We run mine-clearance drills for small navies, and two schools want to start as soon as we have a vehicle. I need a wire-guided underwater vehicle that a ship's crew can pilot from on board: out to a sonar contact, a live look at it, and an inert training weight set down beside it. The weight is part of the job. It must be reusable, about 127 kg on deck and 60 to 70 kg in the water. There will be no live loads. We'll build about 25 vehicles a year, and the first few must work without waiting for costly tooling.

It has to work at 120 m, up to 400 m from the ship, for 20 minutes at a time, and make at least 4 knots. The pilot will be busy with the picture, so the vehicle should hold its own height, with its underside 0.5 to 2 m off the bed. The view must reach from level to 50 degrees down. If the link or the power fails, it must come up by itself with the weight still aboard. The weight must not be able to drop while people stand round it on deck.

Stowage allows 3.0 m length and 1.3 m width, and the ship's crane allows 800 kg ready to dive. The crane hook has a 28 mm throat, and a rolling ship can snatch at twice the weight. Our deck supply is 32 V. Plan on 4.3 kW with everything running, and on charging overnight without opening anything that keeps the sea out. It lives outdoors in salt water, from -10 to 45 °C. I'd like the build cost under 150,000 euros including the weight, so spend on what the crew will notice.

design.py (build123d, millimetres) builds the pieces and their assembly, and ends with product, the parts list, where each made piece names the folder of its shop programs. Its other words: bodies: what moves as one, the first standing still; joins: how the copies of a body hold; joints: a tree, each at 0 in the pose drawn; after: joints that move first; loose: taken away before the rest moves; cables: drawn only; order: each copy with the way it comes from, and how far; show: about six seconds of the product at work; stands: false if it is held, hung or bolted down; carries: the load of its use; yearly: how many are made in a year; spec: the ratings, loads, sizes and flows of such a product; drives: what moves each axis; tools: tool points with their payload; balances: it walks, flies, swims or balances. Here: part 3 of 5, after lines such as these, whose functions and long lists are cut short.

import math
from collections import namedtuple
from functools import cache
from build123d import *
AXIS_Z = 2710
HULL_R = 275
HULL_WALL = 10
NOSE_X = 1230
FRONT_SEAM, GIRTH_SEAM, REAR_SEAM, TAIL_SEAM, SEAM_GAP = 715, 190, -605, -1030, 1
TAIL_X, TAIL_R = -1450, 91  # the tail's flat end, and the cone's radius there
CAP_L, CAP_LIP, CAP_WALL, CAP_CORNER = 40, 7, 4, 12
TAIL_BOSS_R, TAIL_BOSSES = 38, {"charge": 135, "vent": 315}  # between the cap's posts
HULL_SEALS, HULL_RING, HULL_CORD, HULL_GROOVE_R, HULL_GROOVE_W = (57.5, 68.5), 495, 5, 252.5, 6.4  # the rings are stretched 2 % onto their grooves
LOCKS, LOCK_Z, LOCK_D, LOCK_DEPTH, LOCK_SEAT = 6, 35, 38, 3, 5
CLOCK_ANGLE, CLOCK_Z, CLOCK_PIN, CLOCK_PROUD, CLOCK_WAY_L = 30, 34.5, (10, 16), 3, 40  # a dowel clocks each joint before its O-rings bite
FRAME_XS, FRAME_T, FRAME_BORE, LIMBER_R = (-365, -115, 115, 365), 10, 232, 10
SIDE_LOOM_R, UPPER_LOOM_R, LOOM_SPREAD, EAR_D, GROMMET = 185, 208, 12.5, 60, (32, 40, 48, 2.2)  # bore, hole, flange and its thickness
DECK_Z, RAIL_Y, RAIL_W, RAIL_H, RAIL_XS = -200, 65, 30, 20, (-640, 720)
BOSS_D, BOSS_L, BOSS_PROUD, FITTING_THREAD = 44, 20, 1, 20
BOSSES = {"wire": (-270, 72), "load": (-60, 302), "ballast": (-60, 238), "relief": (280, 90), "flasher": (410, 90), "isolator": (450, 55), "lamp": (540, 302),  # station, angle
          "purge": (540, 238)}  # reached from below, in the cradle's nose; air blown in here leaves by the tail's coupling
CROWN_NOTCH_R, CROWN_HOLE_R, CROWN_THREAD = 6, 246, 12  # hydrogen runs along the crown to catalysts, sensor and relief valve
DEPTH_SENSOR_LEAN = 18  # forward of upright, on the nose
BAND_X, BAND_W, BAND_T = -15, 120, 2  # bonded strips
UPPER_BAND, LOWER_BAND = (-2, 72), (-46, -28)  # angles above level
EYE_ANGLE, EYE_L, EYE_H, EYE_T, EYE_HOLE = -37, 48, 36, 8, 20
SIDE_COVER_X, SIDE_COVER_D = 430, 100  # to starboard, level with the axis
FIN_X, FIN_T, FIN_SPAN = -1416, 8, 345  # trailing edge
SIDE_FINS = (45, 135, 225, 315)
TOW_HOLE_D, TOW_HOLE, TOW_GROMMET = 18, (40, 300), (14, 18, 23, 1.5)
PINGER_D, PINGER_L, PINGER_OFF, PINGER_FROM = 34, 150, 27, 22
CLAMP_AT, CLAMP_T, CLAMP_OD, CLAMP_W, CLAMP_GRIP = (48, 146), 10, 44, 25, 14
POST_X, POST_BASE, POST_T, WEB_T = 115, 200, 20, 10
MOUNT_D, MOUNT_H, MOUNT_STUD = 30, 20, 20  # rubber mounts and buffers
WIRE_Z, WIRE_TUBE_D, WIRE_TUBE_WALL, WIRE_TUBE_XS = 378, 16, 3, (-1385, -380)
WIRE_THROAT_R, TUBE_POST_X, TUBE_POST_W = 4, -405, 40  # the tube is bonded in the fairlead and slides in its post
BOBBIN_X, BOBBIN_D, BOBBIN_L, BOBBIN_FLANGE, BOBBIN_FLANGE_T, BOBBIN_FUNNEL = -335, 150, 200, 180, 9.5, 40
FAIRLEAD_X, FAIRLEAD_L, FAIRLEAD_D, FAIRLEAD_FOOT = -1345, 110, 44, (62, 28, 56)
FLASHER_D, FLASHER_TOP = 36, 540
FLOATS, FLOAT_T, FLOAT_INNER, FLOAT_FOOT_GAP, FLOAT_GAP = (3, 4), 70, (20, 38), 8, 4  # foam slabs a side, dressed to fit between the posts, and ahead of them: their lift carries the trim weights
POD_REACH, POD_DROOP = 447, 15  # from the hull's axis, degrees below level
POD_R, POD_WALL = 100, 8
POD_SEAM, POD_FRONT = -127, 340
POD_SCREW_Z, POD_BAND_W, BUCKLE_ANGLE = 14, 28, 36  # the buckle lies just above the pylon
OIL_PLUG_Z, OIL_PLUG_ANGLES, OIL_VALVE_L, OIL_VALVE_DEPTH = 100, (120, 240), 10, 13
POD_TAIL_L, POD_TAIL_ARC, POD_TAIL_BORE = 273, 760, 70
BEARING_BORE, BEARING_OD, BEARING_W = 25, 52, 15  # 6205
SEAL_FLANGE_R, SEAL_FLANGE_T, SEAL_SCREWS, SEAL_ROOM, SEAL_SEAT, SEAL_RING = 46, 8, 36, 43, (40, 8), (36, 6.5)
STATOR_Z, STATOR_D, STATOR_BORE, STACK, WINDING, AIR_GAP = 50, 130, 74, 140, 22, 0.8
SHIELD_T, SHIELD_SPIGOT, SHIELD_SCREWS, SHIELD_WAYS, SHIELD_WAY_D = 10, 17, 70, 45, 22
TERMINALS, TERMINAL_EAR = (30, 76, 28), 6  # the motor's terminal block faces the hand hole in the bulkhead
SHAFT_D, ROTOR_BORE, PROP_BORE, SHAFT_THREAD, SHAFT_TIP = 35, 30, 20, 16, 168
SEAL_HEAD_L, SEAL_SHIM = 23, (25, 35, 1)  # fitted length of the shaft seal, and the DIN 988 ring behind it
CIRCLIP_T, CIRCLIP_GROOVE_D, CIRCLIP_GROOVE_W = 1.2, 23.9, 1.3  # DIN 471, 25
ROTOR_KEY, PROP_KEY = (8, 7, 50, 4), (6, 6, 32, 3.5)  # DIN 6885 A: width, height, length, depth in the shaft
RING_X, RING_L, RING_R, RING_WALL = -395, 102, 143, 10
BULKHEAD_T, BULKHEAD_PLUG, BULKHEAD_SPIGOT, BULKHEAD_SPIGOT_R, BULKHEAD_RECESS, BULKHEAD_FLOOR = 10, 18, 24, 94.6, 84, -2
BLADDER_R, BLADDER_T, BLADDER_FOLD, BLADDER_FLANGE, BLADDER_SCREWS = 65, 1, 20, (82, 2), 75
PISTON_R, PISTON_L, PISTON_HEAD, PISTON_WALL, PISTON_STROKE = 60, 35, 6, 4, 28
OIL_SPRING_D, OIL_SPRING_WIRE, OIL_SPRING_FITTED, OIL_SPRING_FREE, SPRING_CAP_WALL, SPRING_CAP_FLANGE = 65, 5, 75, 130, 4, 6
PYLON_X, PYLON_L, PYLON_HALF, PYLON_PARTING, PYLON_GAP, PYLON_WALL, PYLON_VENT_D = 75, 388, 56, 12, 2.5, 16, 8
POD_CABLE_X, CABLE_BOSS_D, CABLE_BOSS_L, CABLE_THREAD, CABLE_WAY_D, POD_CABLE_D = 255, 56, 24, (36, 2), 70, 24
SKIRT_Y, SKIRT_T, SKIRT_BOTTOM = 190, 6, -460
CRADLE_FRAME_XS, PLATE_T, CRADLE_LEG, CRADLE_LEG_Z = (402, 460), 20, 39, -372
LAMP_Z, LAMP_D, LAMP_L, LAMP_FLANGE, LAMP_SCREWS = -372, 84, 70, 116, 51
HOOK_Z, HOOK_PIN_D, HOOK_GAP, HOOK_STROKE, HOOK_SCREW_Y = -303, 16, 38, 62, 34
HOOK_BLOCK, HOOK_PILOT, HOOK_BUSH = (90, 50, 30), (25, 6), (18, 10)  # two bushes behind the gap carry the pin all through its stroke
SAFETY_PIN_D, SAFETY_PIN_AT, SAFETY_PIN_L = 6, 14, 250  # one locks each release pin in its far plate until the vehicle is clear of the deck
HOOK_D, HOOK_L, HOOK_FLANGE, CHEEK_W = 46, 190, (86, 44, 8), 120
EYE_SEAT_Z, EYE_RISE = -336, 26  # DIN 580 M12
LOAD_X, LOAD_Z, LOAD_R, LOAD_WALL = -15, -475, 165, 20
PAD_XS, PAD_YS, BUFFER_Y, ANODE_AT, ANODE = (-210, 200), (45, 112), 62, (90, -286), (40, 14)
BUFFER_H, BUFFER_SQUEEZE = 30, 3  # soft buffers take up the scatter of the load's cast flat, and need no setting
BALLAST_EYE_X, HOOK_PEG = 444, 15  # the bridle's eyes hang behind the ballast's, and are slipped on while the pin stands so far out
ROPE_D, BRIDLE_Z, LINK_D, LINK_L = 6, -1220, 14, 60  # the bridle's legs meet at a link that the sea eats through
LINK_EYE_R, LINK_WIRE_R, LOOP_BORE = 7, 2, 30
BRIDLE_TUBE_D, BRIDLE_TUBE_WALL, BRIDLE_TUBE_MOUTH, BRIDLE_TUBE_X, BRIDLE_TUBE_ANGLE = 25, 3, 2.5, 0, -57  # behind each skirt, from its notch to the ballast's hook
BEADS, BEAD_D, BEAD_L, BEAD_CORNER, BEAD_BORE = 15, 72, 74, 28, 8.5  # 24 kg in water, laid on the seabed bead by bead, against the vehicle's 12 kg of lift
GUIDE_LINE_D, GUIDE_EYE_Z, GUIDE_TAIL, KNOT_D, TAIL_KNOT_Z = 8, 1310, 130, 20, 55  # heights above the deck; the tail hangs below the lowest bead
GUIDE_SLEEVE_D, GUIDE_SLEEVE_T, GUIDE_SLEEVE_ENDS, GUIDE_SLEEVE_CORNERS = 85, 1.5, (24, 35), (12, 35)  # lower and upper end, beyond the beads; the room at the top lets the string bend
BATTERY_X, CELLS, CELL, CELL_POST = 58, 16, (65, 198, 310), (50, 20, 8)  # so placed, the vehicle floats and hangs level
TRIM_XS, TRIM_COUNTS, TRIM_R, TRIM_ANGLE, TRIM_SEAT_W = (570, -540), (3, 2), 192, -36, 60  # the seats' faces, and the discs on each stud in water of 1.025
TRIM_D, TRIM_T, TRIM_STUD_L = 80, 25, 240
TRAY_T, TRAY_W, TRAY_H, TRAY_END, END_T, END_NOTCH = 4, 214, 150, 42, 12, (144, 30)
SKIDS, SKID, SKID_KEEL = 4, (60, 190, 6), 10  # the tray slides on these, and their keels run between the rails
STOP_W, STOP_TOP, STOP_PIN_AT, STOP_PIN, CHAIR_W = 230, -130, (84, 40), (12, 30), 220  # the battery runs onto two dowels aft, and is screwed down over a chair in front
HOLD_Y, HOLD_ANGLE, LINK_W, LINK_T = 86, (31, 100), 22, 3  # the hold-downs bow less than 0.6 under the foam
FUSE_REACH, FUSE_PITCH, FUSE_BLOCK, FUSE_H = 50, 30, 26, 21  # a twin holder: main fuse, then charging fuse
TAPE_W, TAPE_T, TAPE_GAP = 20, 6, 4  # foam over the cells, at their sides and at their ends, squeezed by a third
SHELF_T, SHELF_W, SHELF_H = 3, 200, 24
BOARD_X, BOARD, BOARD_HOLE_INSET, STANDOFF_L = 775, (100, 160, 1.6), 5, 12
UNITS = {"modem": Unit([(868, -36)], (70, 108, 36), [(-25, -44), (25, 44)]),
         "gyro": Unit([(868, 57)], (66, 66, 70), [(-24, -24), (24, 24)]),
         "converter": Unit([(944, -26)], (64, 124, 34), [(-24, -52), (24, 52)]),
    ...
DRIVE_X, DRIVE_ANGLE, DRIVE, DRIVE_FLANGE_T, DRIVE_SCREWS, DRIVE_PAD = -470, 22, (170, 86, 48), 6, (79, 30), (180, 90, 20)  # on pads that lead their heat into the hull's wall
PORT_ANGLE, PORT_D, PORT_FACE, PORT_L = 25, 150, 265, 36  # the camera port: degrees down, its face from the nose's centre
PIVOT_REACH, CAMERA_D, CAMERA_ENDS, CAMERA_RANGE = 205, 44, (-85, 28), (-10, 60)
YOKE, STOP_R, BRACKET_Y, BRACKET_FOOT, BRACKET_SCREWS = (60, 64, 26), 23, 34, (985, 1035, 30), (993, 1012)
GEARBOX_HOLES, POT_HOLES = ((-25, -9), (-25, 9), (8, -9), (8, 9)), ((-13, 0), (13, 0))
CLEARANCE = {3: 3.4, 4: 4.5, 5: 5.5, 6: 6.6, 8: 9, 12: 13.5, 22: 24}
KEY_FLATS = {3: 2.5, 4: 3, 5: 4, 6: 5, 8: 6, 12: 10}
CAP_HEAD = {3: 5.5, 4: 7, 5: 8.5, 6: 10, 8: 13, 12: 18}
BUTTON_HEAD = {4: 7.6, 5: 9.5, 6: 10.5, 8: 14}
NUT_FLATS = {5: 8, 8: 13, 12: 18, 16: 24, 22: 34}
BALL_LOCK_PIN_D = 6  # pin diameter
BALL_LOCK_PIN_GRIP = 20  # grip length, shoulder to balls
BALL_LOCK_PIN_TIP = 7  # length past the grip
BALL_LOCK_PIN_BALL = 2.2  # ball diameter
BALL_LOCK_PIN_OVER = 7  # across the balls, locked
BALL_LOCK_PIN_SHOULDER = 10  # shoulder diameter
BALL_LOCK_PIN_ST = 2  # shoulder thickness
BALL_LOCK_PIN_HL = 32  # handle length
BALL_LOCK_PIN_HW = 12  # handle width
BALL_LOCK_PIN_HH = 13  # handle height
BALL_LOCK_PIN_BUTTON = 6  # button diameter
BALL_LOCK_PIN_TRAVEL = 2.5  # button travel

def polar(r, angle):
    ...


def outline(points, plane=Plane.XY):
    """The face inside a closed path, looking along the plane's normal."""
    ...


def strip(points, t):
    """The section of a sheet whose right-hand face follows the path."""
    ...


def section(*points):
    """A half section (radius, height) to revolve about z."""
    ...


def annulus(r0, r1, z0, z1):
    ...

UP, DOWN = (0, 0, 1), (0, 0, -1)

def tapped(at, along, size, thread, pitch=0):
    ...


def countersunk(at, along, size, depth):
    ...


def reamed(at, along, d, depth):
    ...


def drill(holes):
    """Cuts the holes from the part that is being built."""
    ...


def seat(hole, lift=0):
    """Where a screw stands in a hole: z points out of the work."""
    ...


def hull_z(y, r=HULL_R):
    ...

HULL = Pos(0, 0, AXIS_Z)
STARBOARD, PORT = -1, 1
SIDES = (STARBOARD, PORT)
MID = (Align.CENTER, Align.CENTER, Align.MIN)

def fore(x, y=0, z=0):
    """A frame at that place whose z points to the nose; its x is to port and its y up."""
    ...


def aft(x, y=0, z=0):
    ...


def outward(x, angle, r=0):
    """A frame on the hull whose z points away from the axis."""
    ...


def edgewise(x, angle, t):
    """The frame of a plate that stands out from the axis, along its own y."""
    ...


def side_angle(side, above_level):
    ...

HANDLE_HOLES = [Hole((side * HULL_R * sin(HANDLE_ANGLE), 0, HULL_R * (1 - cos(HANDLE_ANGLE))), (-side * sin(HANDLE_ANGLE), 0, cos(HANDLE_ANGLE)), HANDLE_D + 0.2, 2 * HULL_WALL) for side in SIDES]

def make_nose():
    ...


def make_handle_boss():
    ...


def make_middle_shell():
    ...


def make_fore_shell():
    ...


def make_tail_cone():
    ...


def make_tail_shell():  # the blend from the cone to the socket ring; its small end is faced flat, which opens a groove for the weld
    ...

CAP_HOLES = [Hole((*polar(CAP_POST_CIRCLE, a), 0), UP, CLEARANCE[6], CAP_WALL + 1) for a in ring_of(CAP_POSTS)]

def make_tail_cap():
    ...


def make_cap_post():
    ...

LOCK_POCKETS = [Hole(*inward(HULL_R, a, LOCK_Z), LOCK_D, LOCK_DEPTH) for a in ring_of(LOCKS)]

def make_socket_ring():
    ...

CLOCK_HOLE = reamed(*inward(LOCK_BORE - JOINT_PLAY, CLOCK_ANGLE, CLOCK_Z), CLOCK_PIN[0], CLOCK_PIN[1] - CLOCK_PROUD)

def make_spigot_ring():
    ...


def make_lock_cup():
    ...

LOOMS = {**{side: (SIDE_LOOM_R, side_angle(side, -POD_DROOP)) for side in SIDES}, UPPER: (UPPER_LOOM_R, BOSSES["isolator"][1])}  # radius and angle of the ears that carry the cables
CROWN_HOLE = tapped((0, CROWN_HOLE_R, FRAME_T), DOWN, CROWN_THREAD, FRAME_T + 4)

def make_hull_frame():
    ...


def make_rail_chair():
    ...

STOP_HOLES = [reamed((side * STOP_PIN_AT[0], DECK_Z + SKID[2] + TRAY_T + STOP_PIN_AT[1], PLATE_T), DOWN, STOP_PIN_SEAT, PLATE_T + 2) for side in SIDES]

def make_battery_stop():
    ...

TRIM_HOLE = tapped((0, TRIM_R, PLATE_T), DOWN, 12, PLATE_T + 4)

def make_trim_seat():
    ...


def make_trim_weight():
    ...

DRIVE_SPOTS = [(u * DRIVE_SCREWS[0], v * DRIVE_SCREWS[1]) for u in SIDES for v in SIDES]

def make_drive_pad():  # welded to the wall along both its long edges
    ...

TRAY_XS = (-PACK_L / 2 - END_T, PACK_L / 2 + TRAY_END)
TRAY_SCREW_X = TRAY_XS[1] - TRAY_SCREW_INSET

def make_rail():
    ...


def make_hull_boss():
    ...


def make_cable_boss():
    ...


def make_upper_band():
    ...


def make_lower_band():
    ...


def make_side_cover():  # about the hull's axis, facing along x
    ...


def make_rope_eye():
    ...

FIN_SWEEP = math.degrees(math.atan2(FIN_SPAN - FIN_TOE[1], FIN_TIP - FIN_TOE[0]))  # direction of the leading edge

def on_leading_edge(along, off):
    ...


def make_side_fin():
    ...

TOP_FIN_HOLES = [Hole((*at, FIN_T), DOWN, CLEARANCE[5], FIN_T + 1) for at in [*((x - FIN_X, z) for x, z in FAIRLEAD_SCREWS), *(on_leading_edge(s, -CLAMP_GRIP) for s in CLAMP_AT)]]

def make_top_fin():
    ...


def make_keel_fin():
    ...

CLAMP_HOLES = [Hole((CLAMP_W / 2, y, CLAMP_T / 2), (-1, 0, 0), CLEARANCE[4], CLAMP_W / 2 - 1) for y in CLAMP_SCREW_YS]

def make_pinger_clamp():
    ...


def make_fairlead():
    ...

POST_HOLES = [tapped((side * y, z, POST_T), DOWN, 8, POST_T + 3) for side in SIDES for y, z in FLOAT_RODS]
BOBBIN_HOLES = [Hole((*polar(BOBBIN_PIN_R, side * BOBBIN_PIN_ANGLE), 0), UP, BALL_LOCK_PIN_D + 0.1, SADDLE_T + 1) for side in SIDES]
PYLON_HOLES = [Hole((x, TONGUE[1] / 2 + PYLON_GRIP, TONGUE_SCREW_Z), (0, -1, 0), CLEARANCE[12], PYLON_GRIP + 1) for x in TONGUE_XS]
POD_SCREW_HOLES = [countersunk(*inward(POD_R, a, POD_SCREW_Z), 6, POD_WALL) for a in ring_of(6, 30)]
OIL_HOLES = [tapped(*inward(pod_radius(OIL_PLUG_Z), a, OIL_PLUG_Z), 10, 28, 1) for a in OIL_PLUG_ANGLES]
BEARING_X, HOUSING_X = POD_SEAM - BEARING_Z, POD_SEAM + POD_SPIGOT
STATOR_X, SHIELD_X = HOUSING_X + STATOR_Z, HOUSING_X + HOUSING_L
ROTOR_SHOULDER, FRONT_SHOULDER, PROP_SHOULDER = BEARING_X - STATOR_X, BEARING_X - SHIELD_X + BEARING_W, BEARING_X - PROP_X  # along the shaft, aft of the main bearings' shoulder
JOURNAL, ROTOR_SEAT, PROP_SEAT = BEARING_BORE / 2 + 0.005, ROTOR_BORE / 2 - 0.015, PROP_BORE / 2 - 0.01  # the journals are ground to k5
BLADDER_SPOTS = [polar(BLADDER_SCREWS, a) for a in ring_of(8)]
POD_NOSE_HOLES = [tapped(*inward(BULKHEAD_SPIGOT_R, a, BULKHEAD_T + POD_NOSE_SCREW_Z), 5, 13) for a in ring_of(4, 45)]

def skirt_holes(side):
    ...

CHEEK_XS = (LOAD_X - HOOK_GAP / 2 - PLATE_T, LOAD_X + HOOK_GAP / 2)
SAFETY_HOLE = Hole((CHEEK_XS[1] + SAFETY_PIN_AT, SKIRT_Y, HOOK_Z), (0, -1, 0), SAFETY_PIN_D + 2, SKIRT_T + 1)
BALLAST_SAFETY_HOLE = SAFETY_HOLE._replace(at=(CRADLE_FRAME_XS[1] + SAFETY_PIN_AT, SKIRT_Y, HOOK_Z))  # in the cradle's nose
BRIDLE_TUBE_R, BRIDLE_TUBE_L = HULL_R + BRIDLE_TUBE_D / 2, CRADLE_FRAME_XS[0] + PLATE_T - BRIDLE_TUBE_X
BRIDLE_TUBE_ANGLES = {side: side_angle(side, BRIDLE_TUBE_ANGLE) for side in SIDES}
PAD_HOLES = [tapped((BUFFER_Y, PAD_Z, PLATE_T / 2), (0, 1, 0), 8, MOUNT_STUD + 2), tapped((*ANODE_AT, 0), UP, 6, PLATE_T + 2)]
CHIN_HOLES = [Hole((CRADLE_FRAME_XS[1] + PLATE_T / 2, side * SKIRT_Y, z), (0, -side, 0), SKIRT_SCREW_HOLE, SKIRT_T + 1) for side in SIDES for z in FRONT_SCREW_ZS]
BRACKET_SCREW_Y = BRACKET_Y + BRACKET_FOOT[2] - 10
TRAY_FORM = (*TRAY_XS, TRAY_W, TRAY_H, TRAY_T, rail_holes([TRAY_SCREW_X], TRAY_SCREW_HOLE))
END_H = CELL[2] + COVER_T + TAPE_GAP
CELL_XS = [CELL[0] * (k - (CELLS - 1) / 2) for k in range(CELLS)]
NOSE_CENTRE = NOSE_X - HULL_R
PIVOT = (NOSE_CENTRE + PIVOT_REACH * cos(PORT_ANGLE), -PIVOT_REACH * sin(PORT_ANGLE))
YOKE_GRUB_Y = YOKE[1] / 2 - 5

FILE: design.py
YOKE_HOLES = [*(reamed((0, side * YOKE[1] / 2, 0), (0, -side, 0), 6, 14) for side in SIDES),
              *(tapped((0, side * YOKE_GRUB_Y, YOKE[2] / 2), DOWN, 3, 12) for side in SIDES),
              tapped((-YOKE[0] / 2, 0, 0), (1, 0, 0), 5, 11), reamed((-STOP_R, YOKE[1] / 2, 0), (0, -1, 0), 3.98, 10)]


def make_camera_yoke():  # its z is the line of sight, its y the tilt axis
    with BuildPart() as yoke:
        with BuildSketch(Plane.XY.offset(-YOKE[2] / 2)):
            RectangleRounded(*YOKE[:2], 4)
            Circle(CAMERA_D / 2 + 0.05, mode=Mode.SUBTRACT)
        extrude(amount=YOKE[2])
        drill(YOKE_HOLES)
    return yoke.part


SHELF_TOP = DECK_Z + SHELF_T
BRACKET_RISE = PIVOT[1] - SHELF_TOP
BRACKET_XS = (BRACKET_FOOT[0] - PIVOT[0], BRACKET_FOOT[1] - PIVOT[0])
BRACKET_BEND = 2 * SHELF_T


def bracket_cheek(side):
    """The upright of a camera bracket, about the tilt axis: the motor's to starboard, the potentiometer's to port."""
    x0, x1 = BRACKET_XS
    with BuildSketch() as cheek:
        add(outline([(x0, BRACKET_BEND - BRACKET_RISE), (x1, BRACKET_BEND - BRACKET_RISE), (x1, 24 - BRACKET_RISE), (0, -22, 15), (28, 6, 12), (28, 32, 8), (-45, 32, 15), (x0, 28 - BRACKET_RISE)]))
        Circle(5.5, mode=Mode.SUBTRACT)
        if side == PORT:  # the ends of this slot are the hard stops, 3 degrees beyond the range
            first = 90 - CAMERA_RANGE[1] - 2
            SlotArc(Edge.make_circle(STOP_R, start_angle=first, end_angle=first + CAMERA_RANGE[1] - CAMERA_RANGE[0] + 4), 5, mode=Mode.SUBTRACT)
    return cheek.sketch


def bracket_holes(side):
    return [countersunk((u, side * BRACKET_Y, v), (0, side, 0), 3, SHELF_T + 1) for u, v in (POT_HOLES if side == PORT else GEARBOX_HOLES)]


def bracket(side):
    foot = strip([(BRACKET_Y, BRACKET_BEND - BRACKET_RISE), (BRACKET_Y, -BRACKET_RISE, BRACKET_BEND), (BRACKET_Y + BRACKET_FOOT[2], -BRACKET_RISE)], SHELF_T)
    with BuildPart() as piece:
        extrude(Plane.XZ.offset(-side * BRACKET_Y) * bracket_cheek(side), SHELF_T, dir=(0, side, 0))
        extrude(outline([(side * p[0], *p[1:]) for p in foot], Plane.YZ.offset(BRACKET_XS[0])), BRACKET_XS[1] - BRACKET_XS[0])
        with Locations(*[(x - PIVOT[0], side * BRACKET_SCREW_Y, -BRACKET_RISE) for x in BRACKET_SCREWS]):
            Cylinder(CLEARANCE[5] / 2, 4 * SHELF_T, mode=Mode.SUBTRACT)
        drill(bracket_holes(side))
    return piece.part


def make_motor_bracket():
    return bracket(STARBOARD)


def make_sensor_bracket():
    return bracket(PORT)


# ================================================================ bought parts
def turned(*points):
    with BuildPart() as piece:
        revolve(section(*points), Axis.Z)
    return piece.part


def screw(d, length, head, top, flats, sunk=0):
    """A shank below z = 0 with a head profile above it and a hexagon socket."""
    tip = min(0.6, 0.12 * d)
    with BuildPart() as piece:
        revolve(section((0, -length), (d / 2 - tip, -length), (d / 2, tip - length), (d / 2, -sunk), *head, (0, top)), Axis.Z)
        with BuildSketch(Plane.XY.offset(top)):
            RegularPolygon(flats / 2, 6, major_radius=False)
        extrude(amount=-0.45 * d, mode=Mode.SUBTRACT)
    return piece.part


@cache
def cap_screw(d, length):  # ISO 4762
    r = CAP_HEAD[d] / 2
    return screw(d, length, [(r, 0), (r, 0.9 * d), (r - 0.09 * d, d)], d, KEY_FLATS[d])


@cache
def button_screw(d, length):  # ISO 7380
    r, high = BUTTON_HEAD[d] / 2, 0.55 * d
    return screw(d, length, [(r, 0), (r, 0.15 * high), (0.9 * r, 0.4 * high), (0.4 * r, high)], high, KEY_FLATS[d] - 1 if d > 4 else 2.5)


@cache
def sunk_screw(d, length):  # ISO 10642
    return screw(d, length, [(1.12 * d, 0)], 0, KEY_FLATS[d] - 1, 0.62 * d)


@cache
def set_screw(d, length):  # ISO 4026
    return screw(d, length, [], 0, d / 2)


def threaded_rod(d, length):  # DIN 976
    return turned((0, -length), (d / 2 - 0.6, -length), (d / 2, 0.6 - length), (d / 2, 0), (0, 0))


@cache
def nut(d, height, collar=0):
    flats = NUT_FLATS[d]
    with BuildPart() as piece:
        with BuildSketch():
            RegularPolygon(flats / 2, 6, major_radius=False)
        extrude(amount=height)
        revolve(section((0, 0), (flats / 2, 0), (flats * 0.58, flats * 0.06), (flats * 0.58, height - flats * 0.06), (flats / 2, height), (0, height)), Axis.Z, mode=Mode.INTERSECT)
        if collar:
            revolve(section((0, height), (0.47 * flats, height), (0.4 * flats, height + collar), (0, height + collar)), Axis.Z)
        Cylinder(d / 2, height + collar, align=MID, mode=Mode.SUBTRACT)
    return piece.part


@cache
def washer(bore, d, t):
    return turned((bore / 2, 0), (d / 2, 0), (d / 2, t), (bore / 2, t))


@cache
def o_ring(bore, cord):
    with BuildPart() as ring:
        Torus((bore + cord) / 2, cord / 2)
    return ring.part


@cache
def dowel(d, length):  # ISO 2338
    c = d / 10
    return turned((0, 0), (d / 2 - c, 0), (d / 2, c), (d / 2, length - c), (d / 2 - c, length), (0, length))


def grommet(bore, hole, flange, t, panel):
    return turned((bore / 2, -t), (flange / 2, -t), (flange / 2, 0), (hole / 2, 0), (hole / 2, panel), (flange / 2, panel), (flange / 2, panel + t), (bore / 2, panel + t))


def tape(length):  # foam, stuck on at z = 0 and drawn at its free thickness
    with BuildPart() as foam:
        Box(length, TAPE_W, TAPE_T, align=MID)
    return foam.part


def make_bearing_inner():
    return washer(BEARING_BORE, 33.6, BEARING_W)


def make_bearing_outer():
    return turned((16.9, 0.3), (21.8, 0.3), (21.8, 0), (BEARING_OD / 2 - 0.6, 0), (BEARING_OD / 2, 0.6), (BEARING_OD / 2, BEARING_W - 0.6), (BEARING_OD / 2 - 0.6, BEARING_W),
                  (21.8, BEARING_W), (21.8, BEARING_W - 0.3), (16.9, BEARING_W - 0.3))


def make_circlip():
    with BuildPart() as clip:
        with BuildSketch():
            with Locations((0.7, 0)):
                Circle(CIRCLIP_GROOVE_D / 2 + 2.3)
            with Locations((-15, 0)):
                RectangleRounded(6, 11, 2)
            Circle(CIRCLIP_GROOVE_D / 2, mode=Mode.SUBTRACT)
            Rectangle(30, 1.5, align=(Align.MAX, Align.CENTER), mode=Mode.SUBTRACT)
            with Locations((-15.3, 3), (-15.3, -3)):
                Circle(1, mode=Mode.SUBTRACT)
        extrude(amount=CIRCLIP_T)
    return clip.part


def key(width, height, length, _):
    with BuildPart() as piece:
        with BuildSketch(Plane.YZ):
            SlotOverall(length, width, rotation=90)
        extrude(amount=height)
    return piece.part


def make_seal_cup():  # cushions the ceramic seat and seals it in the housing
    r, depth = SEAL_SEAT[0] / 2 + 0.03, SEAL_SEAT[1]
    return turned((r, 0), (r, depth), (SEAL_RING[0] / 2 - 3, depth), (SEAL_RING[0] / 2 - 3, SEAL_RING[1]), (SEAL_RING[0] / 2, SEAL_RING[1]), (SEAL_RING[0] / 2, 0))


def make_seal_seat():
    return washer(BEARING_BORE + 2, *SEAL_RING)


def make_seal_head():  # carbon face, spring and a rubber bellows that grips the shaft
    grip = JOURNAL - 0.03
    return turned((grip, -SEAL_HEAD_L), (19.5, -SEAL_HEAD_L), (19.5, -18), (17, -18), (17, -7), (19.5, -7), (19.5, -2), (16.5, -2), (16.5, 0), (14, 0), (14, -2), (grip, -2))


def make_stator():
    inner, outer = STATOR_BORE / 2, STATOR_D / 2
    return turned((inner, 0), (inner + 2, 0), (inner + 2, -WINDING, 6), (outer - 4, -WINDING, 6), (outer - 4, 0), (outer, 0), (outer, STACK), (outer - 4, STACK),
                  (outer - 4, STACK + WINDING, 6), (inner + 2, STACK + WINDING, 6), (inner + 2, STACK), (inner, STACK))


def make_rotor():
    with BuildPart() as rotor:
        revolve(annulus(ROTOR_BORE / 2, STATOR_BORE / 2 - AIR_GAP, -STACK, 0), Axis.Z)
        Box(ROTOR_BORE / 2 + 3.3, ROTOR_KEY[0], STACK, align=(Align.MIN, Align.CENTER, Align.MAX), mode=Mode.SUBTRACT)
        with PolarLocations(STATOR_BORE / 2 - AIR_GAP, 8, 22.5):
            Box(6, 1.5, 2 * STACK, mode=Mode.SUBTRACT)  # between the magnets
    return rotor.part


def make_bladder():
    r, t = BLADDER_FLANGE
    inner, outer = PISTON_R + BLADDER_T, BLADDER_R - BLADDER_T
    with BuildPart() as bladder:
        revolve(section(*strip([(0, 0), (inner, 0, 4 + BLADDER_T), (inner, BLADDER_FOLD, (outer - inner) / 2), (outer, BLADDER_FOLD, (outer - inner) / 2), (outer, 0)], BLADDER_T)), Axis.Z)
        revolve(annulus(outer, r, 0, t + 0.4), Axis.Z)
        with Locations(*BLADDER_SPOTS):
            Cylinder(CLEARANCE[4] / 2, 4 * t, mode=Mode.SUBTRACT)
    return bladder.part


def make_oil_spring():
    return washer(OIL_SPRING_D - 2 * OIL_SPRING_WIRE, OIL_SPRING_D, OIL_SPRING_FITTED)


def make_oil_valve():  # its ball and spring are left out
    with BuildPart() as valve:
        add(set_screw(10, OIL_VALVE_L))
        Cylinder(1.5, 3 * OIL_VALVE_L, mode=Mode.SUBTRACT)
    return valve.part


def make_terminal_block():
    with BuildPart() as block:
        Box(*TERMINALS, align=MID)
        with BuildSketch():
            SlotCenterToCenter(2 * SHIELD_WAYS, 14, rotation=90)
            with GridLocations(0, 2 * SHIELD_WAYS, 1, 2):
                Circle(CLEARANCE[4] / 2, mode=Mode.SUBTRACT)
        extrude(amount=TERMINAL_EAR)
    return block.part


def make_pod_band():
    with BuildPart() as strap:
        revolve(annulus(POD_R, POD_R + 0.8, 0, POD_BAND_W), Axis.Z)
        with Locations((0, -POD_R - 0.3, POD_BAND_W / 2)):
            Box(24, 4, POD_BAND_W - 6, align=(Align.CENTER, Align.MAX, Align.CENTER))  # its buckle
    return strap.part


def fitting(thread, shank, *body):
    """A sealed fitting: a threaded shank below z = 0 and a body above."""
    return turned((0, -shank), (thread / 2 - 0.8, -shank), (thread / 2, 0.8 - shank), (thread / 2, 0), *body)


def make_penetrator():
    return fitting(FITTING_THREAD, BOSS_L, (14, 0), (14, 7), (11, 7), (11, 18), (6, 24), (0, 24))


PENETRATOR_H, GLAND_H, GLAND_SHANK = 34, 30, 20


def make_pod_penetrator():
    return fitting(CABLE_THREAD[0], CABLE_BOSS_L, (25, 0), (25, 10), (18, 10), (18, 24), (POD_CABLE_D / 2 + 1, PENETRATOR_H), (0, PENETRATOR_H))


def make_pod_gland():
    with BuildPart() as gland:
        add(fitting(CABLE_THREAD[0], GLAND_SHANK, (24, 0), (24, 8), (20, 8), (20, 26), (16, GLAND_H), (0, GLAND_H)))
        Cylinder(POD_CABLE_D / 2, 4 * GLAND_H, mode=Mode.SUBTRACT)
    return gland.part


def make_relief_valve():
    with BuildPart() as valve:
        add(fitting(FITTING_THREAD, BOSS_L, (15, 0), (15, 6), (13, 6), (13, 16), (10, 19), (0, 19)))
        with Locations((0, 0, 11)):
            Cylinder(2.5, 40, rotation=(90, 0, 0), mode=Mode.SUBTRACT)  # outlets
            Cylinder(4, 11 + BOSS_L, align=(Align.CENTER, Align.CENTER, Align.MAX), mode=Mode.SUBTRACT)
    return valve.part


CROWN_UNIT_L = 50


def crown_unit(d):
    return fitting(CROWN_THREAD, FRAME_T, (d / 2, 0), (d / 2, CROWN_UNIT_L, 3), (0, CROWN_UNIT_L))


def make_flasher():
    top = FLASHER_TOP - HULL_R - BOSS_PROUD - 20
    return fitting(FITTING_THREAD, BOSS_L, (FLASHER_D / 2, 0), (FLASHER_D / 2, top), (0, top))


def make_flasher_dome():
    return turned((0, 0), (15, 0), (15, 20, 14), (0, 20))


def make_depth_sensor():
    return fitting(FITTING_THREAD, 40, (17, 0), (16, 3), (4, 3), (4, 1), (0, 1))


def make_isolator():  # stands inside the hull; its key socket passes through the boss
    with BuildPart() as switch:
        add(fitting(FITTING_THREAD, BOSS_L + 2, (28, 0), (28, 40), (0, 40)))
        with Locations((-14, 0, 40), (14, 0, 40)):
            Cylinder(6, 16, align=MID)
        with Locations((0, LOOM_SPREAD, 40)):
            Cylinder(4, 12, align=MID)  # auxiliary pole
        with Locations((0, 0, -BOSS_L - 2)):
            Box(8, 8, 20, mode=Mode.SUBTRACT)
    return switch.part


def make_charging_socket():
    return fitting(FITTING_THREAD, 24, (15, 0), (15, 8), (13, 8), (13, 26), (10, 29), (0, 29))


def make_hose_coupling():  # its valve is left out
    return fitting(FITTING_THREAD, BOSS_L, (14, 0), (14, 7), (10, 7), (10, 13), (8, 13), (8, 17), (10, 17), (10, 24), (0, 24))


def make_pinger():
    r = PINGER_D / 2
    return turned((0, 0), (r, 0, 3), (r, PINGER_L - 14), (r - 3, PINGER_L - 14), (r - 3, PINGER_L, 5), (0, PINGER_L))


BOBBIN_PLUG_X, BOBBIN_PLUG_L = BOSSES["wire"][0], 14

def make_bobbin():
    with BuildPart() as bobbin:
        revolve(section((0, -BOBBIN_L), (BOBBIN_D / 2, -BOBBIN_L, 5), (BOBBIN_D / 2, 0), (BOBBIN_FLANGE / 2, 0), (BOBBIN_FLANGE / 2, BOBBIN_FLANGE_T), (BOBBIN_D / 2 - 10, BOBBIN_FLANGE_T),
                        (14, BOBBIN_FUNNEL), (WIRE_THROAT_R, BOBBIN_FUNNEL), (WIRE_THROAT_R, BOBBIN_FUNNEL - 5), (30, 0), (30, 15 - BOBBIN_L), (0, 15 - BOBBIN_L)), Axis.Z)
        with Locations(*[hole.at for hole in BOBBIN_HOLES]):
            Cylinder(BALL_LOCK_PIN_OVER / 2 + 0.1, 4 * BOBBIN_FLANGE_T, mode=Mode.SUBTRACT)
        with Locations((BOBBIN_D / 2, 0, BOBBIN_X - BOBBIN_PLUG_X)):
            Cylinder(8, 2 * BOBBIN_PLUG_L, rotation=(0, 90, 0))  # wet-mate socket for its lead
    return bobbin.part


def make_ball_lock_pin_pin():
    up, down = (Align.CENTER, Align.CENTER, Align.MIN), (Align.CENTER, Align.CENTER, Align.MAX)
    with BuildPart() as pin:
        Cylinder(BALL_LOCK_PIN_D / 2, BALL_LOCK_PIN_GRIP + BALL_LOCK_PIN_TIP, align=down)
        chamfer(pin.edges().sort_by(Axis.Z)[0], 0.15 * BALL_LOCK_PIN_D)
        Cylinder(BALL_LOCK_PIN_SHOULDER / 2, BALL_LOCK_PIN_ST, align=up)
        Cylinder(BALL_LOCK_PIN_D / 2, BALL_LOCK_PIN_ST + BALL_LOCK_PIN_HH / 2, align=up)  # the stem, fast in the handle
        side = BALL_LOCK_PIN_OVER / 2 - BALL_LOCK_PIN_BALL / 2
        with Locations((side, 0, -BALL_LOCK_PIN_GRIP - BALL_LOCK_PIN_BALL / 2), (-side, 0, -BALL_LOCK_PIN_GRIP - BALL_LOCK_PIN_BALL / 2)):
            Sphere(BALL_LOCK_PIN_BALL / 2)
    return pin.part


def make_ball_lock_pin_handle():
    with BuildPart() as handle:
        with BuildSketch(Plane.XY.offset(BALL_LOCK_PIN_ST)):
            RectangleRounded(BALL_LOCK_PIN_HL, BALL_LOCK_PIN_HW, BALL_LOCK_PIN_HW / 2 - 0.01)
        extrude(amount=BALL_LOCK_PIN_HH)
        fillet(handle.faces().sort_by(Axis.Z)[-1].edges() + handle.faces().sort_by(Axis.Z)[0].edges(), 1.5)
        with Locations((0, 0, BALL_LOCK_PIN_ST)):
            Cylinder(BALL_LOCK_PIN_D / 2, BALL_LOCK_PIN_HH, mode=Mode.SUBTRACT)
        with Locations((0, 0, BALL_LOCK_PIN_ST + BALL_LOCK_PIN_HH)):  # the button's pocket
            Cylinder(BALL_LOCK_PIN_BUTTON / 2 + 0.15, 2 * (BALL_LOCK_PIN_TRAVEL + 2.2), mode=Mode.SUBTRACT)
    return handle.part


def make_ball_lock_pin_button():
    with BuildPart() as button:
        with Locations((0, 0, BALL_LOCK_PIN_ST + BALL_LOCK_PIN_HH - 2)):
            Cylinder(BALL_LOCK_PIN_BUTTON / 2, BALL_LOCK_PIN_TRAVEL + 3, align=(Align.CENTER, Align.CENTER, Align.MIN))
        fillet(button.edges().sort_by(Axis.Z)[-1], 0.6)
    return button.part


def make_load_buffer():
    return fitting(8, MOUNT_STUD, (MOUNT_D / 2, 0), (MOUNT_D / 2, 5), (8, BUFFER_H, 7), (0, BUFFER_H))


def make_fairing_mount():
    return fitting(8, MOUNT_STUD, (MOUNT_D / 2, 0), (MOUNT_D / 2, MOUNT_H), (4, MOUNT_H), (4, MOUNT_H + MOUNT_STUD), (0, MOUNT_H + MOUNT_STUD))


def make_anode():
    d, t = ANODE
    return turned((3.3, 0), (d / 2, 0), (d / 2 - 3, t, 3), (7, t), (7, 6), (3.3, 6))


HOOK_NEAR = HOOK_BLOCK[2] + PLATE_T  # from the actuator's face to the gap
HOOK_REACH, HOOK_TAIL = HOOK_NEAR + HOOK_GAP + PLATE_T + 2, 30
BUSH_ZS = (HOOK_PILOT[1] + 3, HOOK_NEAR - HOOK_BUSH[1], HOOK_NEAR + HOOK_GAP)


def make_hook_case():
    r, depth = HOOK_PILOT[0] / 2 - 0.03, HOOK_PILOT[1] - 1
    with BuildPart() as case:
        revolve(section((0, -HOOK_L), (7, -HOOK_L), (7, 12 - HOOK_L), (HOOK_D / 2, 12 - HOOK_L, 4), (HOOK_D / 2, 0), (r, 0), (r, depth - 0.5), (r - 0.5, depth), (0, depth)), Axis.Z)
        with BuildSketch():
            RectangleRounded(*HOOK_FLANGE[:2], 12)
            with GridLocations(2 * HOOK_SCREW_Y, 0, 2, 1):
                Circle(CLEARANCE[6] / 2, mode=Mode.SUBTRACT)
        extrude(amount=-HOOK_FLANGE[2])
        Cylinder(HOOK_PIN_D / 2 + 0.15, 2 * (HOOK_TAIL + HOOK_STROKE), mode=Mode.SUBTRACT)  # the rod floats in its seal
    return case.part


def make_hook_pin():
    with BuildPart() as pin:
        revolve(section((0, -HOOK_TAIL), (HOOK_PIN_D / 2, -HOOK_TAIL), (HOOK_PIN_D / 2, HOOK_REACH - 4), (HOOK_PIN_D / 2 - 3, HOOK_REACH), (0, HOOK_REACH)), Axis.Z)
        with Locations((0, 0, BUSH_ZS[2] + SAFETY_PIN_AT)):
            Cylinder(SAFETY_PIN_D / 2 + 0.5, 2 * HOOK_PIN_D, rotation=(0, 90, 0), mode=Mode.SUBTRACT)
    return pin.part


def make_hook_bush():
    return washer(HOOK_PIN_D + 0.1, *HOOK_BUSH)


def make_safety_pin():  # its detent ball is left out, and so is the lanyard that draws both pins
    with BuildPart() as pin:
        add(fitting(SAFETY_PIN_D, SAFETY_PIN_L + 7, (6, 0), (6, 2), (3, 2), (3, 10), (0, 10)))
        with Locations((0, 0, 19)):
            Torus(12, 1, rotation=(90, 0, 0))
    return pin.part


LOOP_R = (LOOP_BORE + ROPE_D) / 2


def make_bridle_loop():  # a soft eye, which folds flat to pass its tube; drawn round
    with BuildPart() as loop:
        Torus(LOOP_R, ROPE_D / 2)
    return loop.part


def make_galvanic_link():
    eye, end = LINK_EYE_R + LINK_WIRE_R, 2 * LINK_EYE_R + 0.5
    with BuildPart() as link:
        add(turned((0, -end), (4, -end), (LINK_D / 2, -end - 6), (LINK_D / 2, end + 6 - LINK_L), (4, end - LINK_L), (0, end - LINK_L)))
        with Locations((0, 0, -eye), (0, 0, eye - LINK_L)):
            Torus(LINK_EYE_R, LINK_WIRE_R, rotation=(0, 90, 0))
    return link.part


def make_guide_line():  # from the end of its tail; the beads rest on its upper knot
    r, knot = GUIDE_LINE_D / 2, KNOT_D / 2
    with BuildPart() as line:
        Cylinder(r, GUIDE_EYE_Z - GUIDE_LINE_D, align=MID)
        for top in (GUIDE_TAIL, TAIL_KNOT_Z + KNOT_D):
            revolve(section((0, top - KNOT_D), (knot, top - KNOT_D, 5), (knot, top, 2), (0, top)), Axis.Z)
        with Locations((0, 0, GUIDE_EYE_Z)):
            Torus(GUIDE_LINE_D, r + 0.05, rotation=(90, 0, 0))
    return line.part


def make_guide_sleeve():  # gathered at both ends, and stitched to the line
    bottom, top = -GUIDE_SLEEVE_ENDS[0], BEADS * BEAD_L + GUIDE_SLEEVE_ENDS[1]
    return turned(*strip([(GUIDE_LINE_D / 2, bottom), (GUIDE_SLEEVE_D / 2, bottom, GUIDE_SLEEVE_CORNERS[0]), (GUIDE_SLEEVE_D / 2, top, GUIDE_SLEEVE_CORNERS[1]), (GUIDE_LINE_D / 2, top)], GUIDE_SLEEVE_T))


EYE_SHANK = 20.5


def make_eye_bolt():  # DIN 580 M12; its seat is dressed until the eye stands across the vehicle
    with BuildPart() as eye:
        add(fitting(12, EYE_SHANK, (15, 0), (15, 2), (9, 10), (0, 10)))
        with Locations((0, 0, EYE_RISE)):
            Torus(21, 6, rotation=(0, 90, 0))
    return eye.part


def make_searchlight():
    with BuildPart() as lamp:
        revolve(section((0, -LAMP_L), (LAMP_D / 2 - 10, -LAMP_L), (LAMP_D / 2, 15 - LAMP_L), (LAMP_D / 2, -SKIRT_T - 12), (LAMP_FLANGE / 2, -SKIRT_T - 12), (LAMP_FLANGE / 2, -SKIRT_T),
                        (LAMP_D / 2, -SKIRT_T), (LAMP_D / 2, 0), (LAMP_D / 2 - 5, 0), (LAMP_D / 2 - 5, -8), (0, -8)), Axis.Z)
        with PolarLocations(LAMP_SCREWS, 4, 45):
            Cylinder(2.5, 2 * LAMP_L, mode=Mode.SUBTRACT)
    return lamp.part


def make_lamp_glass():
    return turned((0, -8), (LAMP_D / 2 - 5, -8), (LAMP_D / 2 - 5, -1), (0, -1))


def make_cell():
    y, d, high = CELL_POST
    with BuildPart() as cell:
        Box(*CELL, align=MID)
        fillet(cell.edges().filter_by(Axis.X).group_by(Axis.Z)[0], 5)
        with Locations((0, -y, CELL[2]), (0, y, CELL[2])):
            Cylinder(d / 2, high, align=MID)
            Cylinder(4, 2 * high, mode=Mode.SUBTRACT)
        with Locations((0, -y, CELL[2] - 4), (0, y, CELL[2] - 4)):
            Cylinder(4, 8, mode=Mode.SUBTRACT)
        with Locations((0, 0, CELL[2])):
            Cylinder(13, 16, align=MID)  # vent cap with its hydrogen recombiner
    return cell.part


def cable_lug(barrel):
    with BuildPart() as lug:
        with BuildSketch():
            SlotCenterPoint((6, 0), (12, 0), 18)
            Circle(4.2, mode=Mode.SUBTRACT)
        extrude(amount=LINK_T)
        with Locations((26, 0, barrel / 2)):
            Cylinder(barrel / 2, 24, rotation=(0, 90, 0))
    return lug.part


FUSE_XS = (FUSE_REACH, FUSE_REACH + FUSE_PITCH)


def make_main_fuse():  # its strap is screwed to the plus pole, and a lug to each insulated block: the first holds the main fuse, the second the charging lead's
    with BuildPart() as fuse:
        with BuildSketch():
            SlotCenterPoint((FUSE_XS[1] / 2, 0), (0, 0), LINK_W)
            Circle(CLEARANCE[8] / 2, mode=Mode.SUBTRACT)
        extrude(amount=LINK_T)
        for x in FUSE_XS:
            with Locations((x, 0, 0)):
                Box(FUSE_BLOCK, FUSE_BLOCK, FUSE_H, align=MID)
            with Locations((x, 0, FUSE_H)):
                Cylinder(4, 32, mode=Mode.SUBTRACT)
    return fuse.part


UNIT_THREAD = 8
UNIT_POSTS = {"charge": [(0, -22), (0, 22)], "modem": [(0, -36), (0, 0), (0, 36)], "gyro": [(0, 0)], "converter": [(0, -44), (0, -16), (0, 30)], "relay": [(-18, -12), (-18, 12), (18, 0)],
              "backup": [(32, 0), (0, 0), (-32, 0)], "branch": [(-11, -13), (11, -13), (11, 13)],
              "contactor": [(0, -20), (0, 20), (-20, 0)], "shunt": [(0, -26), (0, 26), (-9, 0), (9, 0)]}  # terminals and sockets on top
DRIVE_POSTS = {"plus": (-58, -22), "minus": (-58, 22), "U": (-28, 0), "V": (2, 0), "W": (32, 0), "Hall": (58, -22), "link": (58, 22)}
POST_H = 10


@cache
def unit(name):
    """A cased electrical unit, with M4 holes in its base and its terminals on top."""
    size = UNITS[name].size
    with BuildPart() as case:
        with BuildSketch():
            RectangleRounded(*size[:2], 30 if name == "gyro" else 5)
        extrude(amount=size[2])
        with Locations(*[(*p, size[2]) for p in UNIT_POSTS[name]]):
            Cylinder(7, POST_H, align=MID)
        if name == "converter":
            with Locations(*[(-size[0] / 2 + 8 + 6 * k, 0, size[2]) for k in range(3)]):
                Box(3, 2 * size[1], 16, mode=Mode.SUBTRACT)  # cooling ribs
        with Locations(*UNITS[name].screws):
            Cylinder(2, UNIT_THREAD, align=MID, mode=Mode.SUBTRACT)
    return case.part


def make_motor_drive():
    with BuildPart() as case:
        with BuildSketch():
            RectangleRounded(*DRIVE[:2], 5)
            with Locations(*DRIVE_SPOTS):
                Circle(CLEARANCE[5] / 2, mode=Mode.SUBTRACT)
        extrude(amount=DRIVE_FLANGE_T)
        with BuildSketch():
            RectangleRounded(2 * DRIVE_SCREWS[0] - 14, DRIVE[1] - 2, 5)
        extrude(amount=DRIVE[2])
        with Locations(*[(*at, DRIVE[2]) for at in DRIVE_POSTS.values()]):
            Cylinder(7, POST_H, align=MID)
    return case.part


def make_leak_probe():
    with BuildPart() as probe:
        Box(30, 10, 8, align=MID)
    return probe.part


def make_camera():
    back, front, r = *CAMERA_ENDS, CAMERA_D / 2
    return turned((0, back - 8), (6, back - 8), (6, back), (r, back, 3), (r, front - 12), (r - 4, front - 12), (r - 4, front), (r - 7, front), (r - 9, front - 3), (0, front - 3))


def make_tilt_gearbox():
    with BuildPart() as gearbox:
        with Locations((-8.5, 0, -12.5)):
            Box(46, 32, 25)
        fillet(gearbox.edges().filter_by(Axis.Z), 3)
        Cylinder(5, 0.8, align=MID)
        with Locations((-47, 0, -12.5)):
            Cylinder(12.2, 31, rotation=(0, 90, 0))
        Cylinder(3.05, 40, mode=Mode.SUBTRACT)
        with Locations(*GEARBOX_HOLES):
            Cylinder(1.5, 12, mode=Mode.SUBTRACT)
    return gearbox.part


def flatted_shaft(inside):
    with BuildPart() as shaft:
        revolve(section((0, -inside), (3, -inside), (3, 13.6), (2.6, 14), (0, 14)), Axis.Z)
        with Locations((5.5, 0, 8.5)):
            Box(6, 6, 11, mode=Mode.SUBTRACT)
    return shaft.part


def make_potentiometer():
    with BuildPart() as pot:
        revolve(section((0, -18), (18, -18), (18, 0), (5, 0), (5, 2), (3.05, 2), (3.05, -14), (0, -14)), Axis.Z)
        with Locations(*POT_HOLES):
            Cylinder(1.5, 14, mode=Mode.SUBTRACT)
    return pot.part


# ================================================================ places
POD_ANGLES = {side: side_angle(side, -POD_DROOP) for side in SIDES}
PODS = [HULL * Rot(POD_ANGLES[side], 0, 0) * Pos(0, POD_REACH, 0) * Rot(180, 0, 0) for side in SIDES]  # y points at the hull
UPRIGHTS = [Pos(pod.position) for pod in PODS]
TUBES = [pod * fore(POD_SEAM) for pod in PODS]
POD_TAILS = [pod * aft(POD_SEAM) for pod in PODS]
SEAL_HOUSINGS = [tail * Pos(0, 0, POD_TAIL_L) for tail in POD_TAILS]
HOUSINGS = [pod * fore(HOUSING_X) for pod in PODS]
SHIELDS = [pod * fore(SHIELD_X) for pod in PODS]
SHAFTS = [pod * aft(BEARING_X) for pod in UPRIGHTS]
BEARINGS = [shaft * Pos(0, 0, z) for shaft in SHAFTS for z in (0, BEARING_W, FRONT_SHOULDER - BEARING_W)]
RINGS = [pod * aft(RING_X) for pod in UPRIGHTS]
BULKHEADS = [pod * fore(POD_FRONT) for pod in UPRIGHTS]
COMPENSATORS = [place * Pos(0, 0, BULKHEAD_FLOOR) for place in BULKHEADS]
SPRING_CAPS = [place * Pos(0, 0, BLADDER_FLANGE[1]) for place in COMPENSATORS]
PYLONS = [HULL * outward(PYLON_X, POD_ANGLES[side], HULL_R) * Rot(0, 0, 90 + 90 * side) for side in SIDES]
GLAND_R = POD_R + 2 - CABLE_BOSS_L
HULL_CABLE_BOSSES = [HULL * outward(POD_CABLE_X, POD_ANGLES[side], HULL_R + BOSS_PROUD) for side in SIDES]
POD_CABLE_BOSSES = [pod * Pos(POD_CABLE_X, GLAND_R, 0) * Rot(90, 0, 0) for pod in PODS]  # these face inward
DRIVE_PADS = [HULL * outward(DRIVE_X, side_angle(side, DRIVE_ANGLE), hull_z(DRIVE_PAD[1] / 2, HULL_R - HULL_WALL) - 0.05) * Rot(180, 0, 0) for side in SIDES]
DRIVES = [pad * Pos(0, 0, DRIVE_PAD[2]) for pad in DRIVE_PADS]
FRAMES = [HULL * fore(x - FRAME_T / 2) for x in FRAME_XS]
NOSE = HULL * aft(NOSE_X)
JOINTS = [HULL * aft(FRONT_SEAM), HULL * aft(REAR_SEAM)]
BOSS_AT = {name: HULL * outward(x, angle, HULL_R + BOSS_PROUD) for name, (x, angle) in BOSSES.items()}
BOSS_AT["depth"] = HULL * Pos(NOSE_CENTRE, 0, 0) * Rot(0, DEPTH_SENSOR_LEAN, 0) * Pos(0, 0, HULL_R)
BOSS_AT.update({name: HULL * aft(TAIL_X - BOSS_PROUD, *polar(TAIL_BOSS_R, angle)) for name, angle in TAIL_BOSSES.items()})
PENETRATORS = ("wire", "lamp", "load", "ballast")
TAIL, CAP = HULL * fore(TAIL_X), HULL * fore(TAIL_X - CAP_L)
TOP_FIN = HULL * edgewise(FIN_X, 90, FIN_T)
PINGER = TOP_FIN * Location(Plane((*on_leading_edge(0, PINGER_OFF), FIN_T / 2), x_dir=UP, z_dir=(*polar(1, FIN_SWEEP), 0)))
CLAMPS = [PINGER * Pos(0, 0, s - CLAMP_T / 2) for s in CLAMP_AT]
BOBBIN = HULL * aft(BOBBIN_X, 0, WIRE_Z)
BOBBIN_PINS = [BOBBIN * Pos(*hole.at[:2], BOBBIN_FLANGE_T) for hole in BOBBIN_HOLES]
WINDOW = HULL * Pos(NOSE_CENTRE, 0, 0) * Rot(0, 90 + PORT_ANGLE, 0) * Pos(0, 0, PORT_FACE)
TILT = HULL * Pos(PIVOT[0], 0, PIVOT[1])
SIGHT = TILT * Rot(0, 90 + PORT_ANGLE, 0)
DECK = HULL * Pos(0, 0, DECK_Z)
TRAY = DECK * Pos(BATTERY_X, 0, SKID[2])
SKID_XS = [TRAY_XS[0] + SKID[0] / 2 + (TRAY_XS[1] - TRAY_XS[0] - SKID[0]) * k / (SKIDS - 1) for k in range(SKIDS)]
STOP = HULL * fore(BATTERY_X + TRAY_XS[0] - PLATE_T)
HOLDS = [TRAY * Pos(0, side * TRAY_W / 2, 2 * TRAY_T + END_H) * Rot(180, 0, 90 + 90 * side) for side in SIDES]
POST_TOP = TRAY_T + CELL[2] + CELL_POST[2]
PLUS_POLE, MINUS_POLE = (TRAY * Pos(CELL_XS[k], -CELL_POST[0], POST_TOP) for k in (-1, 0))
LUGS = [MINUS_POLE * Rot(0, 0, 180), *(PLUS_POLE * Pos(x, 0, FUSE_H) * Rot(0, 0, 90) for x in FUSE_XS)]
LUG_BARRELS = (12, 12, 8)
BOARD_AT = DECK * Pos(BOARD_X, 0, STANDOFF_L)
HOOKS = [HULL * fore(x - HOOK_BLOCK[2], 0, HOOK_Z) for x in (CHEEK_XS[0], CRADLE_FRAME_XS[0])]
SAFETIES = [HULL * seat(hole) for hole in (SAFETY_HOLE, BALLAST_SAFETY_HOLE)]
BRIDLE_TUBES = [HULL * fore(BRIDLE_TUBE_X, *polar(BRIDLE_TUBE_R, angle)) for angle in BRIDLE_TUBE_ANGLES.values()]
LOOP_XS = [CRADLE_FRAME_XS[0] + PLATE_T + ROPE_D / 2 + 0.1 + (ROPE_D + 1.2) * k for k in (0, 1)]  # on the ballast's pin, against the frame that strips them off it
LOOPS = [HULL * fore(x, 0, HOOK_Z) * Rot(0, 0, math.degrees(math.atan2(tube.position.Z - AXIS_Z - HOOK_Z, tube.position.Y))) * Pos((LOOP_BORE - HOOK_PIN_D) / 2 - 0.05, 0, 0)
         for x, tube in zip(LOOP_XS, BRIDLE_TUBES)]
GUIDE = Pos(BAND_X, 0, GUIDE_TAIL)
TRIM_SEATS = [HULL * Rot(side_angle(side, TRIM_ANGLE) - 90, 0, 0) * fore(x) * Rot(0, turn, 0) * Pos(0, 0, -PLATE_T) for x, turn in zip(TRIM_XS, (0, 180)) for side in SIDES]
TRIM_STACKS = [(place * seat(TRIM_HOLE), TRIM_COUNTS[k // 2]) for k, place in enumerate(TRIM_SEATS)]
FLOAT_XS = [*(POST_X - POST_T / 2 - FLOAT_T * (k + 0.5) for k in range(FLOATS[0])), *(POST_X + POST_T / 2 + FLOAT_T * (k + 0.5) for k in range(FLOATS[1]))]
FLOAT_SEATS = [HULL * fore(FLOAT_XS[-1] + FLOAT_T / 2, *hole.at[:2]) for hole in POST_HOLES]
PADS = [HULL * place for x in PAD_XS for place in (fore(x), fore(x + PLATE_T) * Rot(0, 180, 0))]
LOAD = HULL * Pos(LOAD_X, 0, LOAD_Z)
BALLAST_AT = HULL * Pos(BALLAST_EYE_X, 0, EYE_SEAT_Z)
FLIP = Rot(180, 0, 0)
SUNK = -0.25  # a countersunk head lies so far under the surface


def screws(places, holes, lift=0):
    return [place * seat(hole, lift) for place in places for hole in holes]


LOCK_SEATS = screws(JOINTS, LOCK_POCKETS)
PYLON_SEATS = screws(PYLONS, PYLON_HOLES)
CLOCK_SEATS = screws(JOINTS, [CLOCK_HOLE], -CLOCK_HOLE.depth)
OIL_SEATS = screws(POD_TAILS, OIL_HOLES, -1)
VALVE_SEATS = [min(screws([tail], OIL_HOLES, -OIL_VALVE_DEPTH), key=lambda place: place.position.Z) for tail in POD_TAILS]
HANDLE_SEATS = screws([NOSE], HANDLE_HOLES)
SENSOR = FRAMES[0] * seat(CROWN_HOLE, -FRAME_T) * FLIP
POD_NOSE_SEATS = screws(BULKHEADS, POD_NOSE_HOLES, POD_R - BULKHEAD_SPIGOT_R + SUNK)
POD_TAIL_SEATS = screws(TUBES, POD_SCREW_HOLES, SUNK)
CRADLE_SEATS = screws([HULL], skirt_holes(STARBOARD) + skirt_holes(PORT) + CHIN_HOLES)
ANODE_SEATS = screws(PADS, PAD_HOLES[1:])
CLAMP_SEATS = screws(CLAMPS, CLAMP_HOLES)
TRAY_SEATS = [TRAY * Pos(x, y, TRAY_T) for x, y, _ in TRAY_FORM[-1]]
LARGE_WASHER, HEAVY_WASHER, TRIM_WASHER = (8.4, 24, 2), (8.4, 21, 4), (13, 24, 2.5)


def on_deck(name):
    return [DECK * Pos(x, y, SHELF_T) * unit(name) for x, y in UNITS[name].places]


def shaft_place(side, turn=0):
    """On the outer face of a camera bracket, z toward the camera."""
    return TILT * Rot(0, turn, 0) * Location(Plane((0, side * (BRACKET_Y + SHELF_T), 0), x_dir=(1, 0, 0), z_dir=(0, -side, 0)))


def many(piece, places):
    return [place * piece for place in places]


if __name__ == "__main__":
    assembly = Compound(children=[
        HULL * fore(0) * make_middle_shell(),  # Middle shell-1
        HULL * fore(0) * make_fore_shell(),  # Fore shell-1
        *many(make_socket_ring(), JOINTS),  # Socket ring
        *many(make_spigot_ring(), JOINTS),  # Spigot ring
        *many(dowel(*CLOCK_PIN), CLOCK_SEATS),  # Joint dowel
        *many(make_hull_frame(), FRAMES),  # Hull frame
        SENSOR * crown_unit(26),  # Hydrogen sensor-1
        *many(crown_unit(30), screws(FRAMES[1:3], [CROWN_HOLE])),  # Hydrogen catalyst
        *many(grommet(*GROMMET, FRAME_T), [HULL * fore(x - FRAME_T / 2, *polar(*loom)) for loom in LOOMS.values() for x in FRAME_XS]),  # Loom grommet
        *many(make_rail(), [DECK * Pos(0, side * RAIL_Y, 0) for side in SIDES]),  # Rail
        HULL * fore(BATTERY_X + TRAY_SCREW_X - 25) * make_rail_chair(),  # Rail chair-1
        STOP * make_battery_stop(),  # Battery stop-1
        *many(dowel(*STOP_PIN), screws([STOP], STOP_HOLES, 1 - PLATE_T)),  # Battery dowel
        *many(make_drive_pad(), DRIVE_PADS),  # Drive pad
        *many(make_trim_seat(), TRIM_SEATS),  # Trim seat
        *many(threaded_rod(12, TRIM_STUD_L), [place * Pos(0, 0, TRIM_STUD_L - PLATE_T) for place, _ in TRIM_STACKS]),  # Trim stud, thread lock
        *many(make_trim_weight(), [place * Pos(0, 0, k * TRIM_T) for place, count in TRIM_STACKS for k in range(count)]),  # Trim weight
        *many(washer(*TRIM_WASHER), [place * Pos(0, 0, count * TRIM_T) for place, count in TRIM_STACKS]),  # Trim washer
        *many(nut(12, 10.8, 3.6), [place * Pos(0, 0, count * TRIM_T + TRIM_WASHER[2]) for place, count in TRIM_STACKS]),  # Trim nut
        *many(make_hull_boss(), BOSS_AT.values()),  # Hull boss
        *many(make_cable_boss(), HULL_CABLE_BOSSES + POD_CABLE_BOSSES),  # Cable boss
        NOSE * make_nose(),  # Nose-1
        *many(make_handle_boss(), HANDLE_SEATS),  # Handle boss
        TAIL * make_tail_cone(),  # Tail cone-1
        TAIL * make_tail_shell(),  # Tail shell-1
        *many(o_ring(2 * HULL_GROOVE_R, HULL_CORD), [joint * Pos(0, 0, z) for joint in JOINTS for z in HULL_SEALS]),  # Hull O-ring
        *many(make_lock_cup(), LOCK_SEATS),  # Lock cup
        *many(button_screw(8, 20), screws(JOINTS, LOCK_POCKETS, -LOCK_SEAT)),  # Lock screw
        *many(make_cap_post(), screws([TAIL], CAP_HOLES)),  # Cap post
        CAP * make_tail_cap(),  # Tail cap-1
        *many(button_screw(6, 16), screws([CAP], CAP_HOLES)),  # Tail cap screw
        BOSS_AT["charge"] * make_charging_socket(),  # Charging socket-1
        *many(make_hose_coupling(), [BOSS_AT["vent"], BOSS_AT["purge"]]),  # Hose coupling
        BOSS_AT["relief"] * make_relief_valve(),  # Relief valve-1
        *many(make_upper_band(), [HULL * Rot(side_angle(side, sum(UPPER_BAND) / 2), 0, 0) * fore(BAND_X) for side in SIDES]),  # Upper band
        *many(make_lower_band(), [HULL * Rot(side_angle(side, EYE_ANGLE), 0, 0) * fore(BAND_X) for side in SIDES]),  # Lower band
        HULL * Rot(side_angle(STARBOARD, 0), 0, 0) * fore(SIDE_COVER_X) * make_side_cover(),  # Side cover-1
        *many(make_rope_eye(), [HULL * edgewise(BAND_X, side_angle(side, EYE_ANGLE), EYE_T) * Pos(0, HULL_R, 0) for side in SIDES]),  # Rope eye
        *many(make_side_fin(), [HULL * edgewise(FIN_X, a, FIN_T) for a in SIDE_FINS]),  # Side fin
        TOP_FIN * make_top_fin(),  # Top fin-1
        TOP_FIN * Pos(TOW_HOLE) * grommet(*TOW_GROMMET, FIN_T),  # Tow grommet-1
        HULL * edgewise(FIN_X, 270, FIN_T) * make_keel_fin(),  # Keel fin-1
        PINGER * Pos(0, 0, PINGER_FROM) * make_pinger(),  # Pinger-1
        *many(make_pinger_clamp(), CLAMPS),  # Pinger clamp
        *many(cap_screw(4, 25), CLAMP_SEATS),  # Clamp screw, thread lock
        HULL * Pos(FAIRLEAD_X, 0, WIRE_Z) * make_fairlead(),  # Fairlead-1
        *many(button_screw(5, 35), screws([TOP_FIN], TOP_FIN_HOLES[:2], (FAIRLEAD_FOOT[1] - FIN_T) / 2)),  # Fairlead screw
        *many(nut(5, 4.7, 1.5), [place * FLIP for place in screws([TOP_FIN], TOP_FIN_HOLES[:2], -(FAIRLEAD_FOOT[1] + FIN_T) / 2)]),  # Fairlead nut
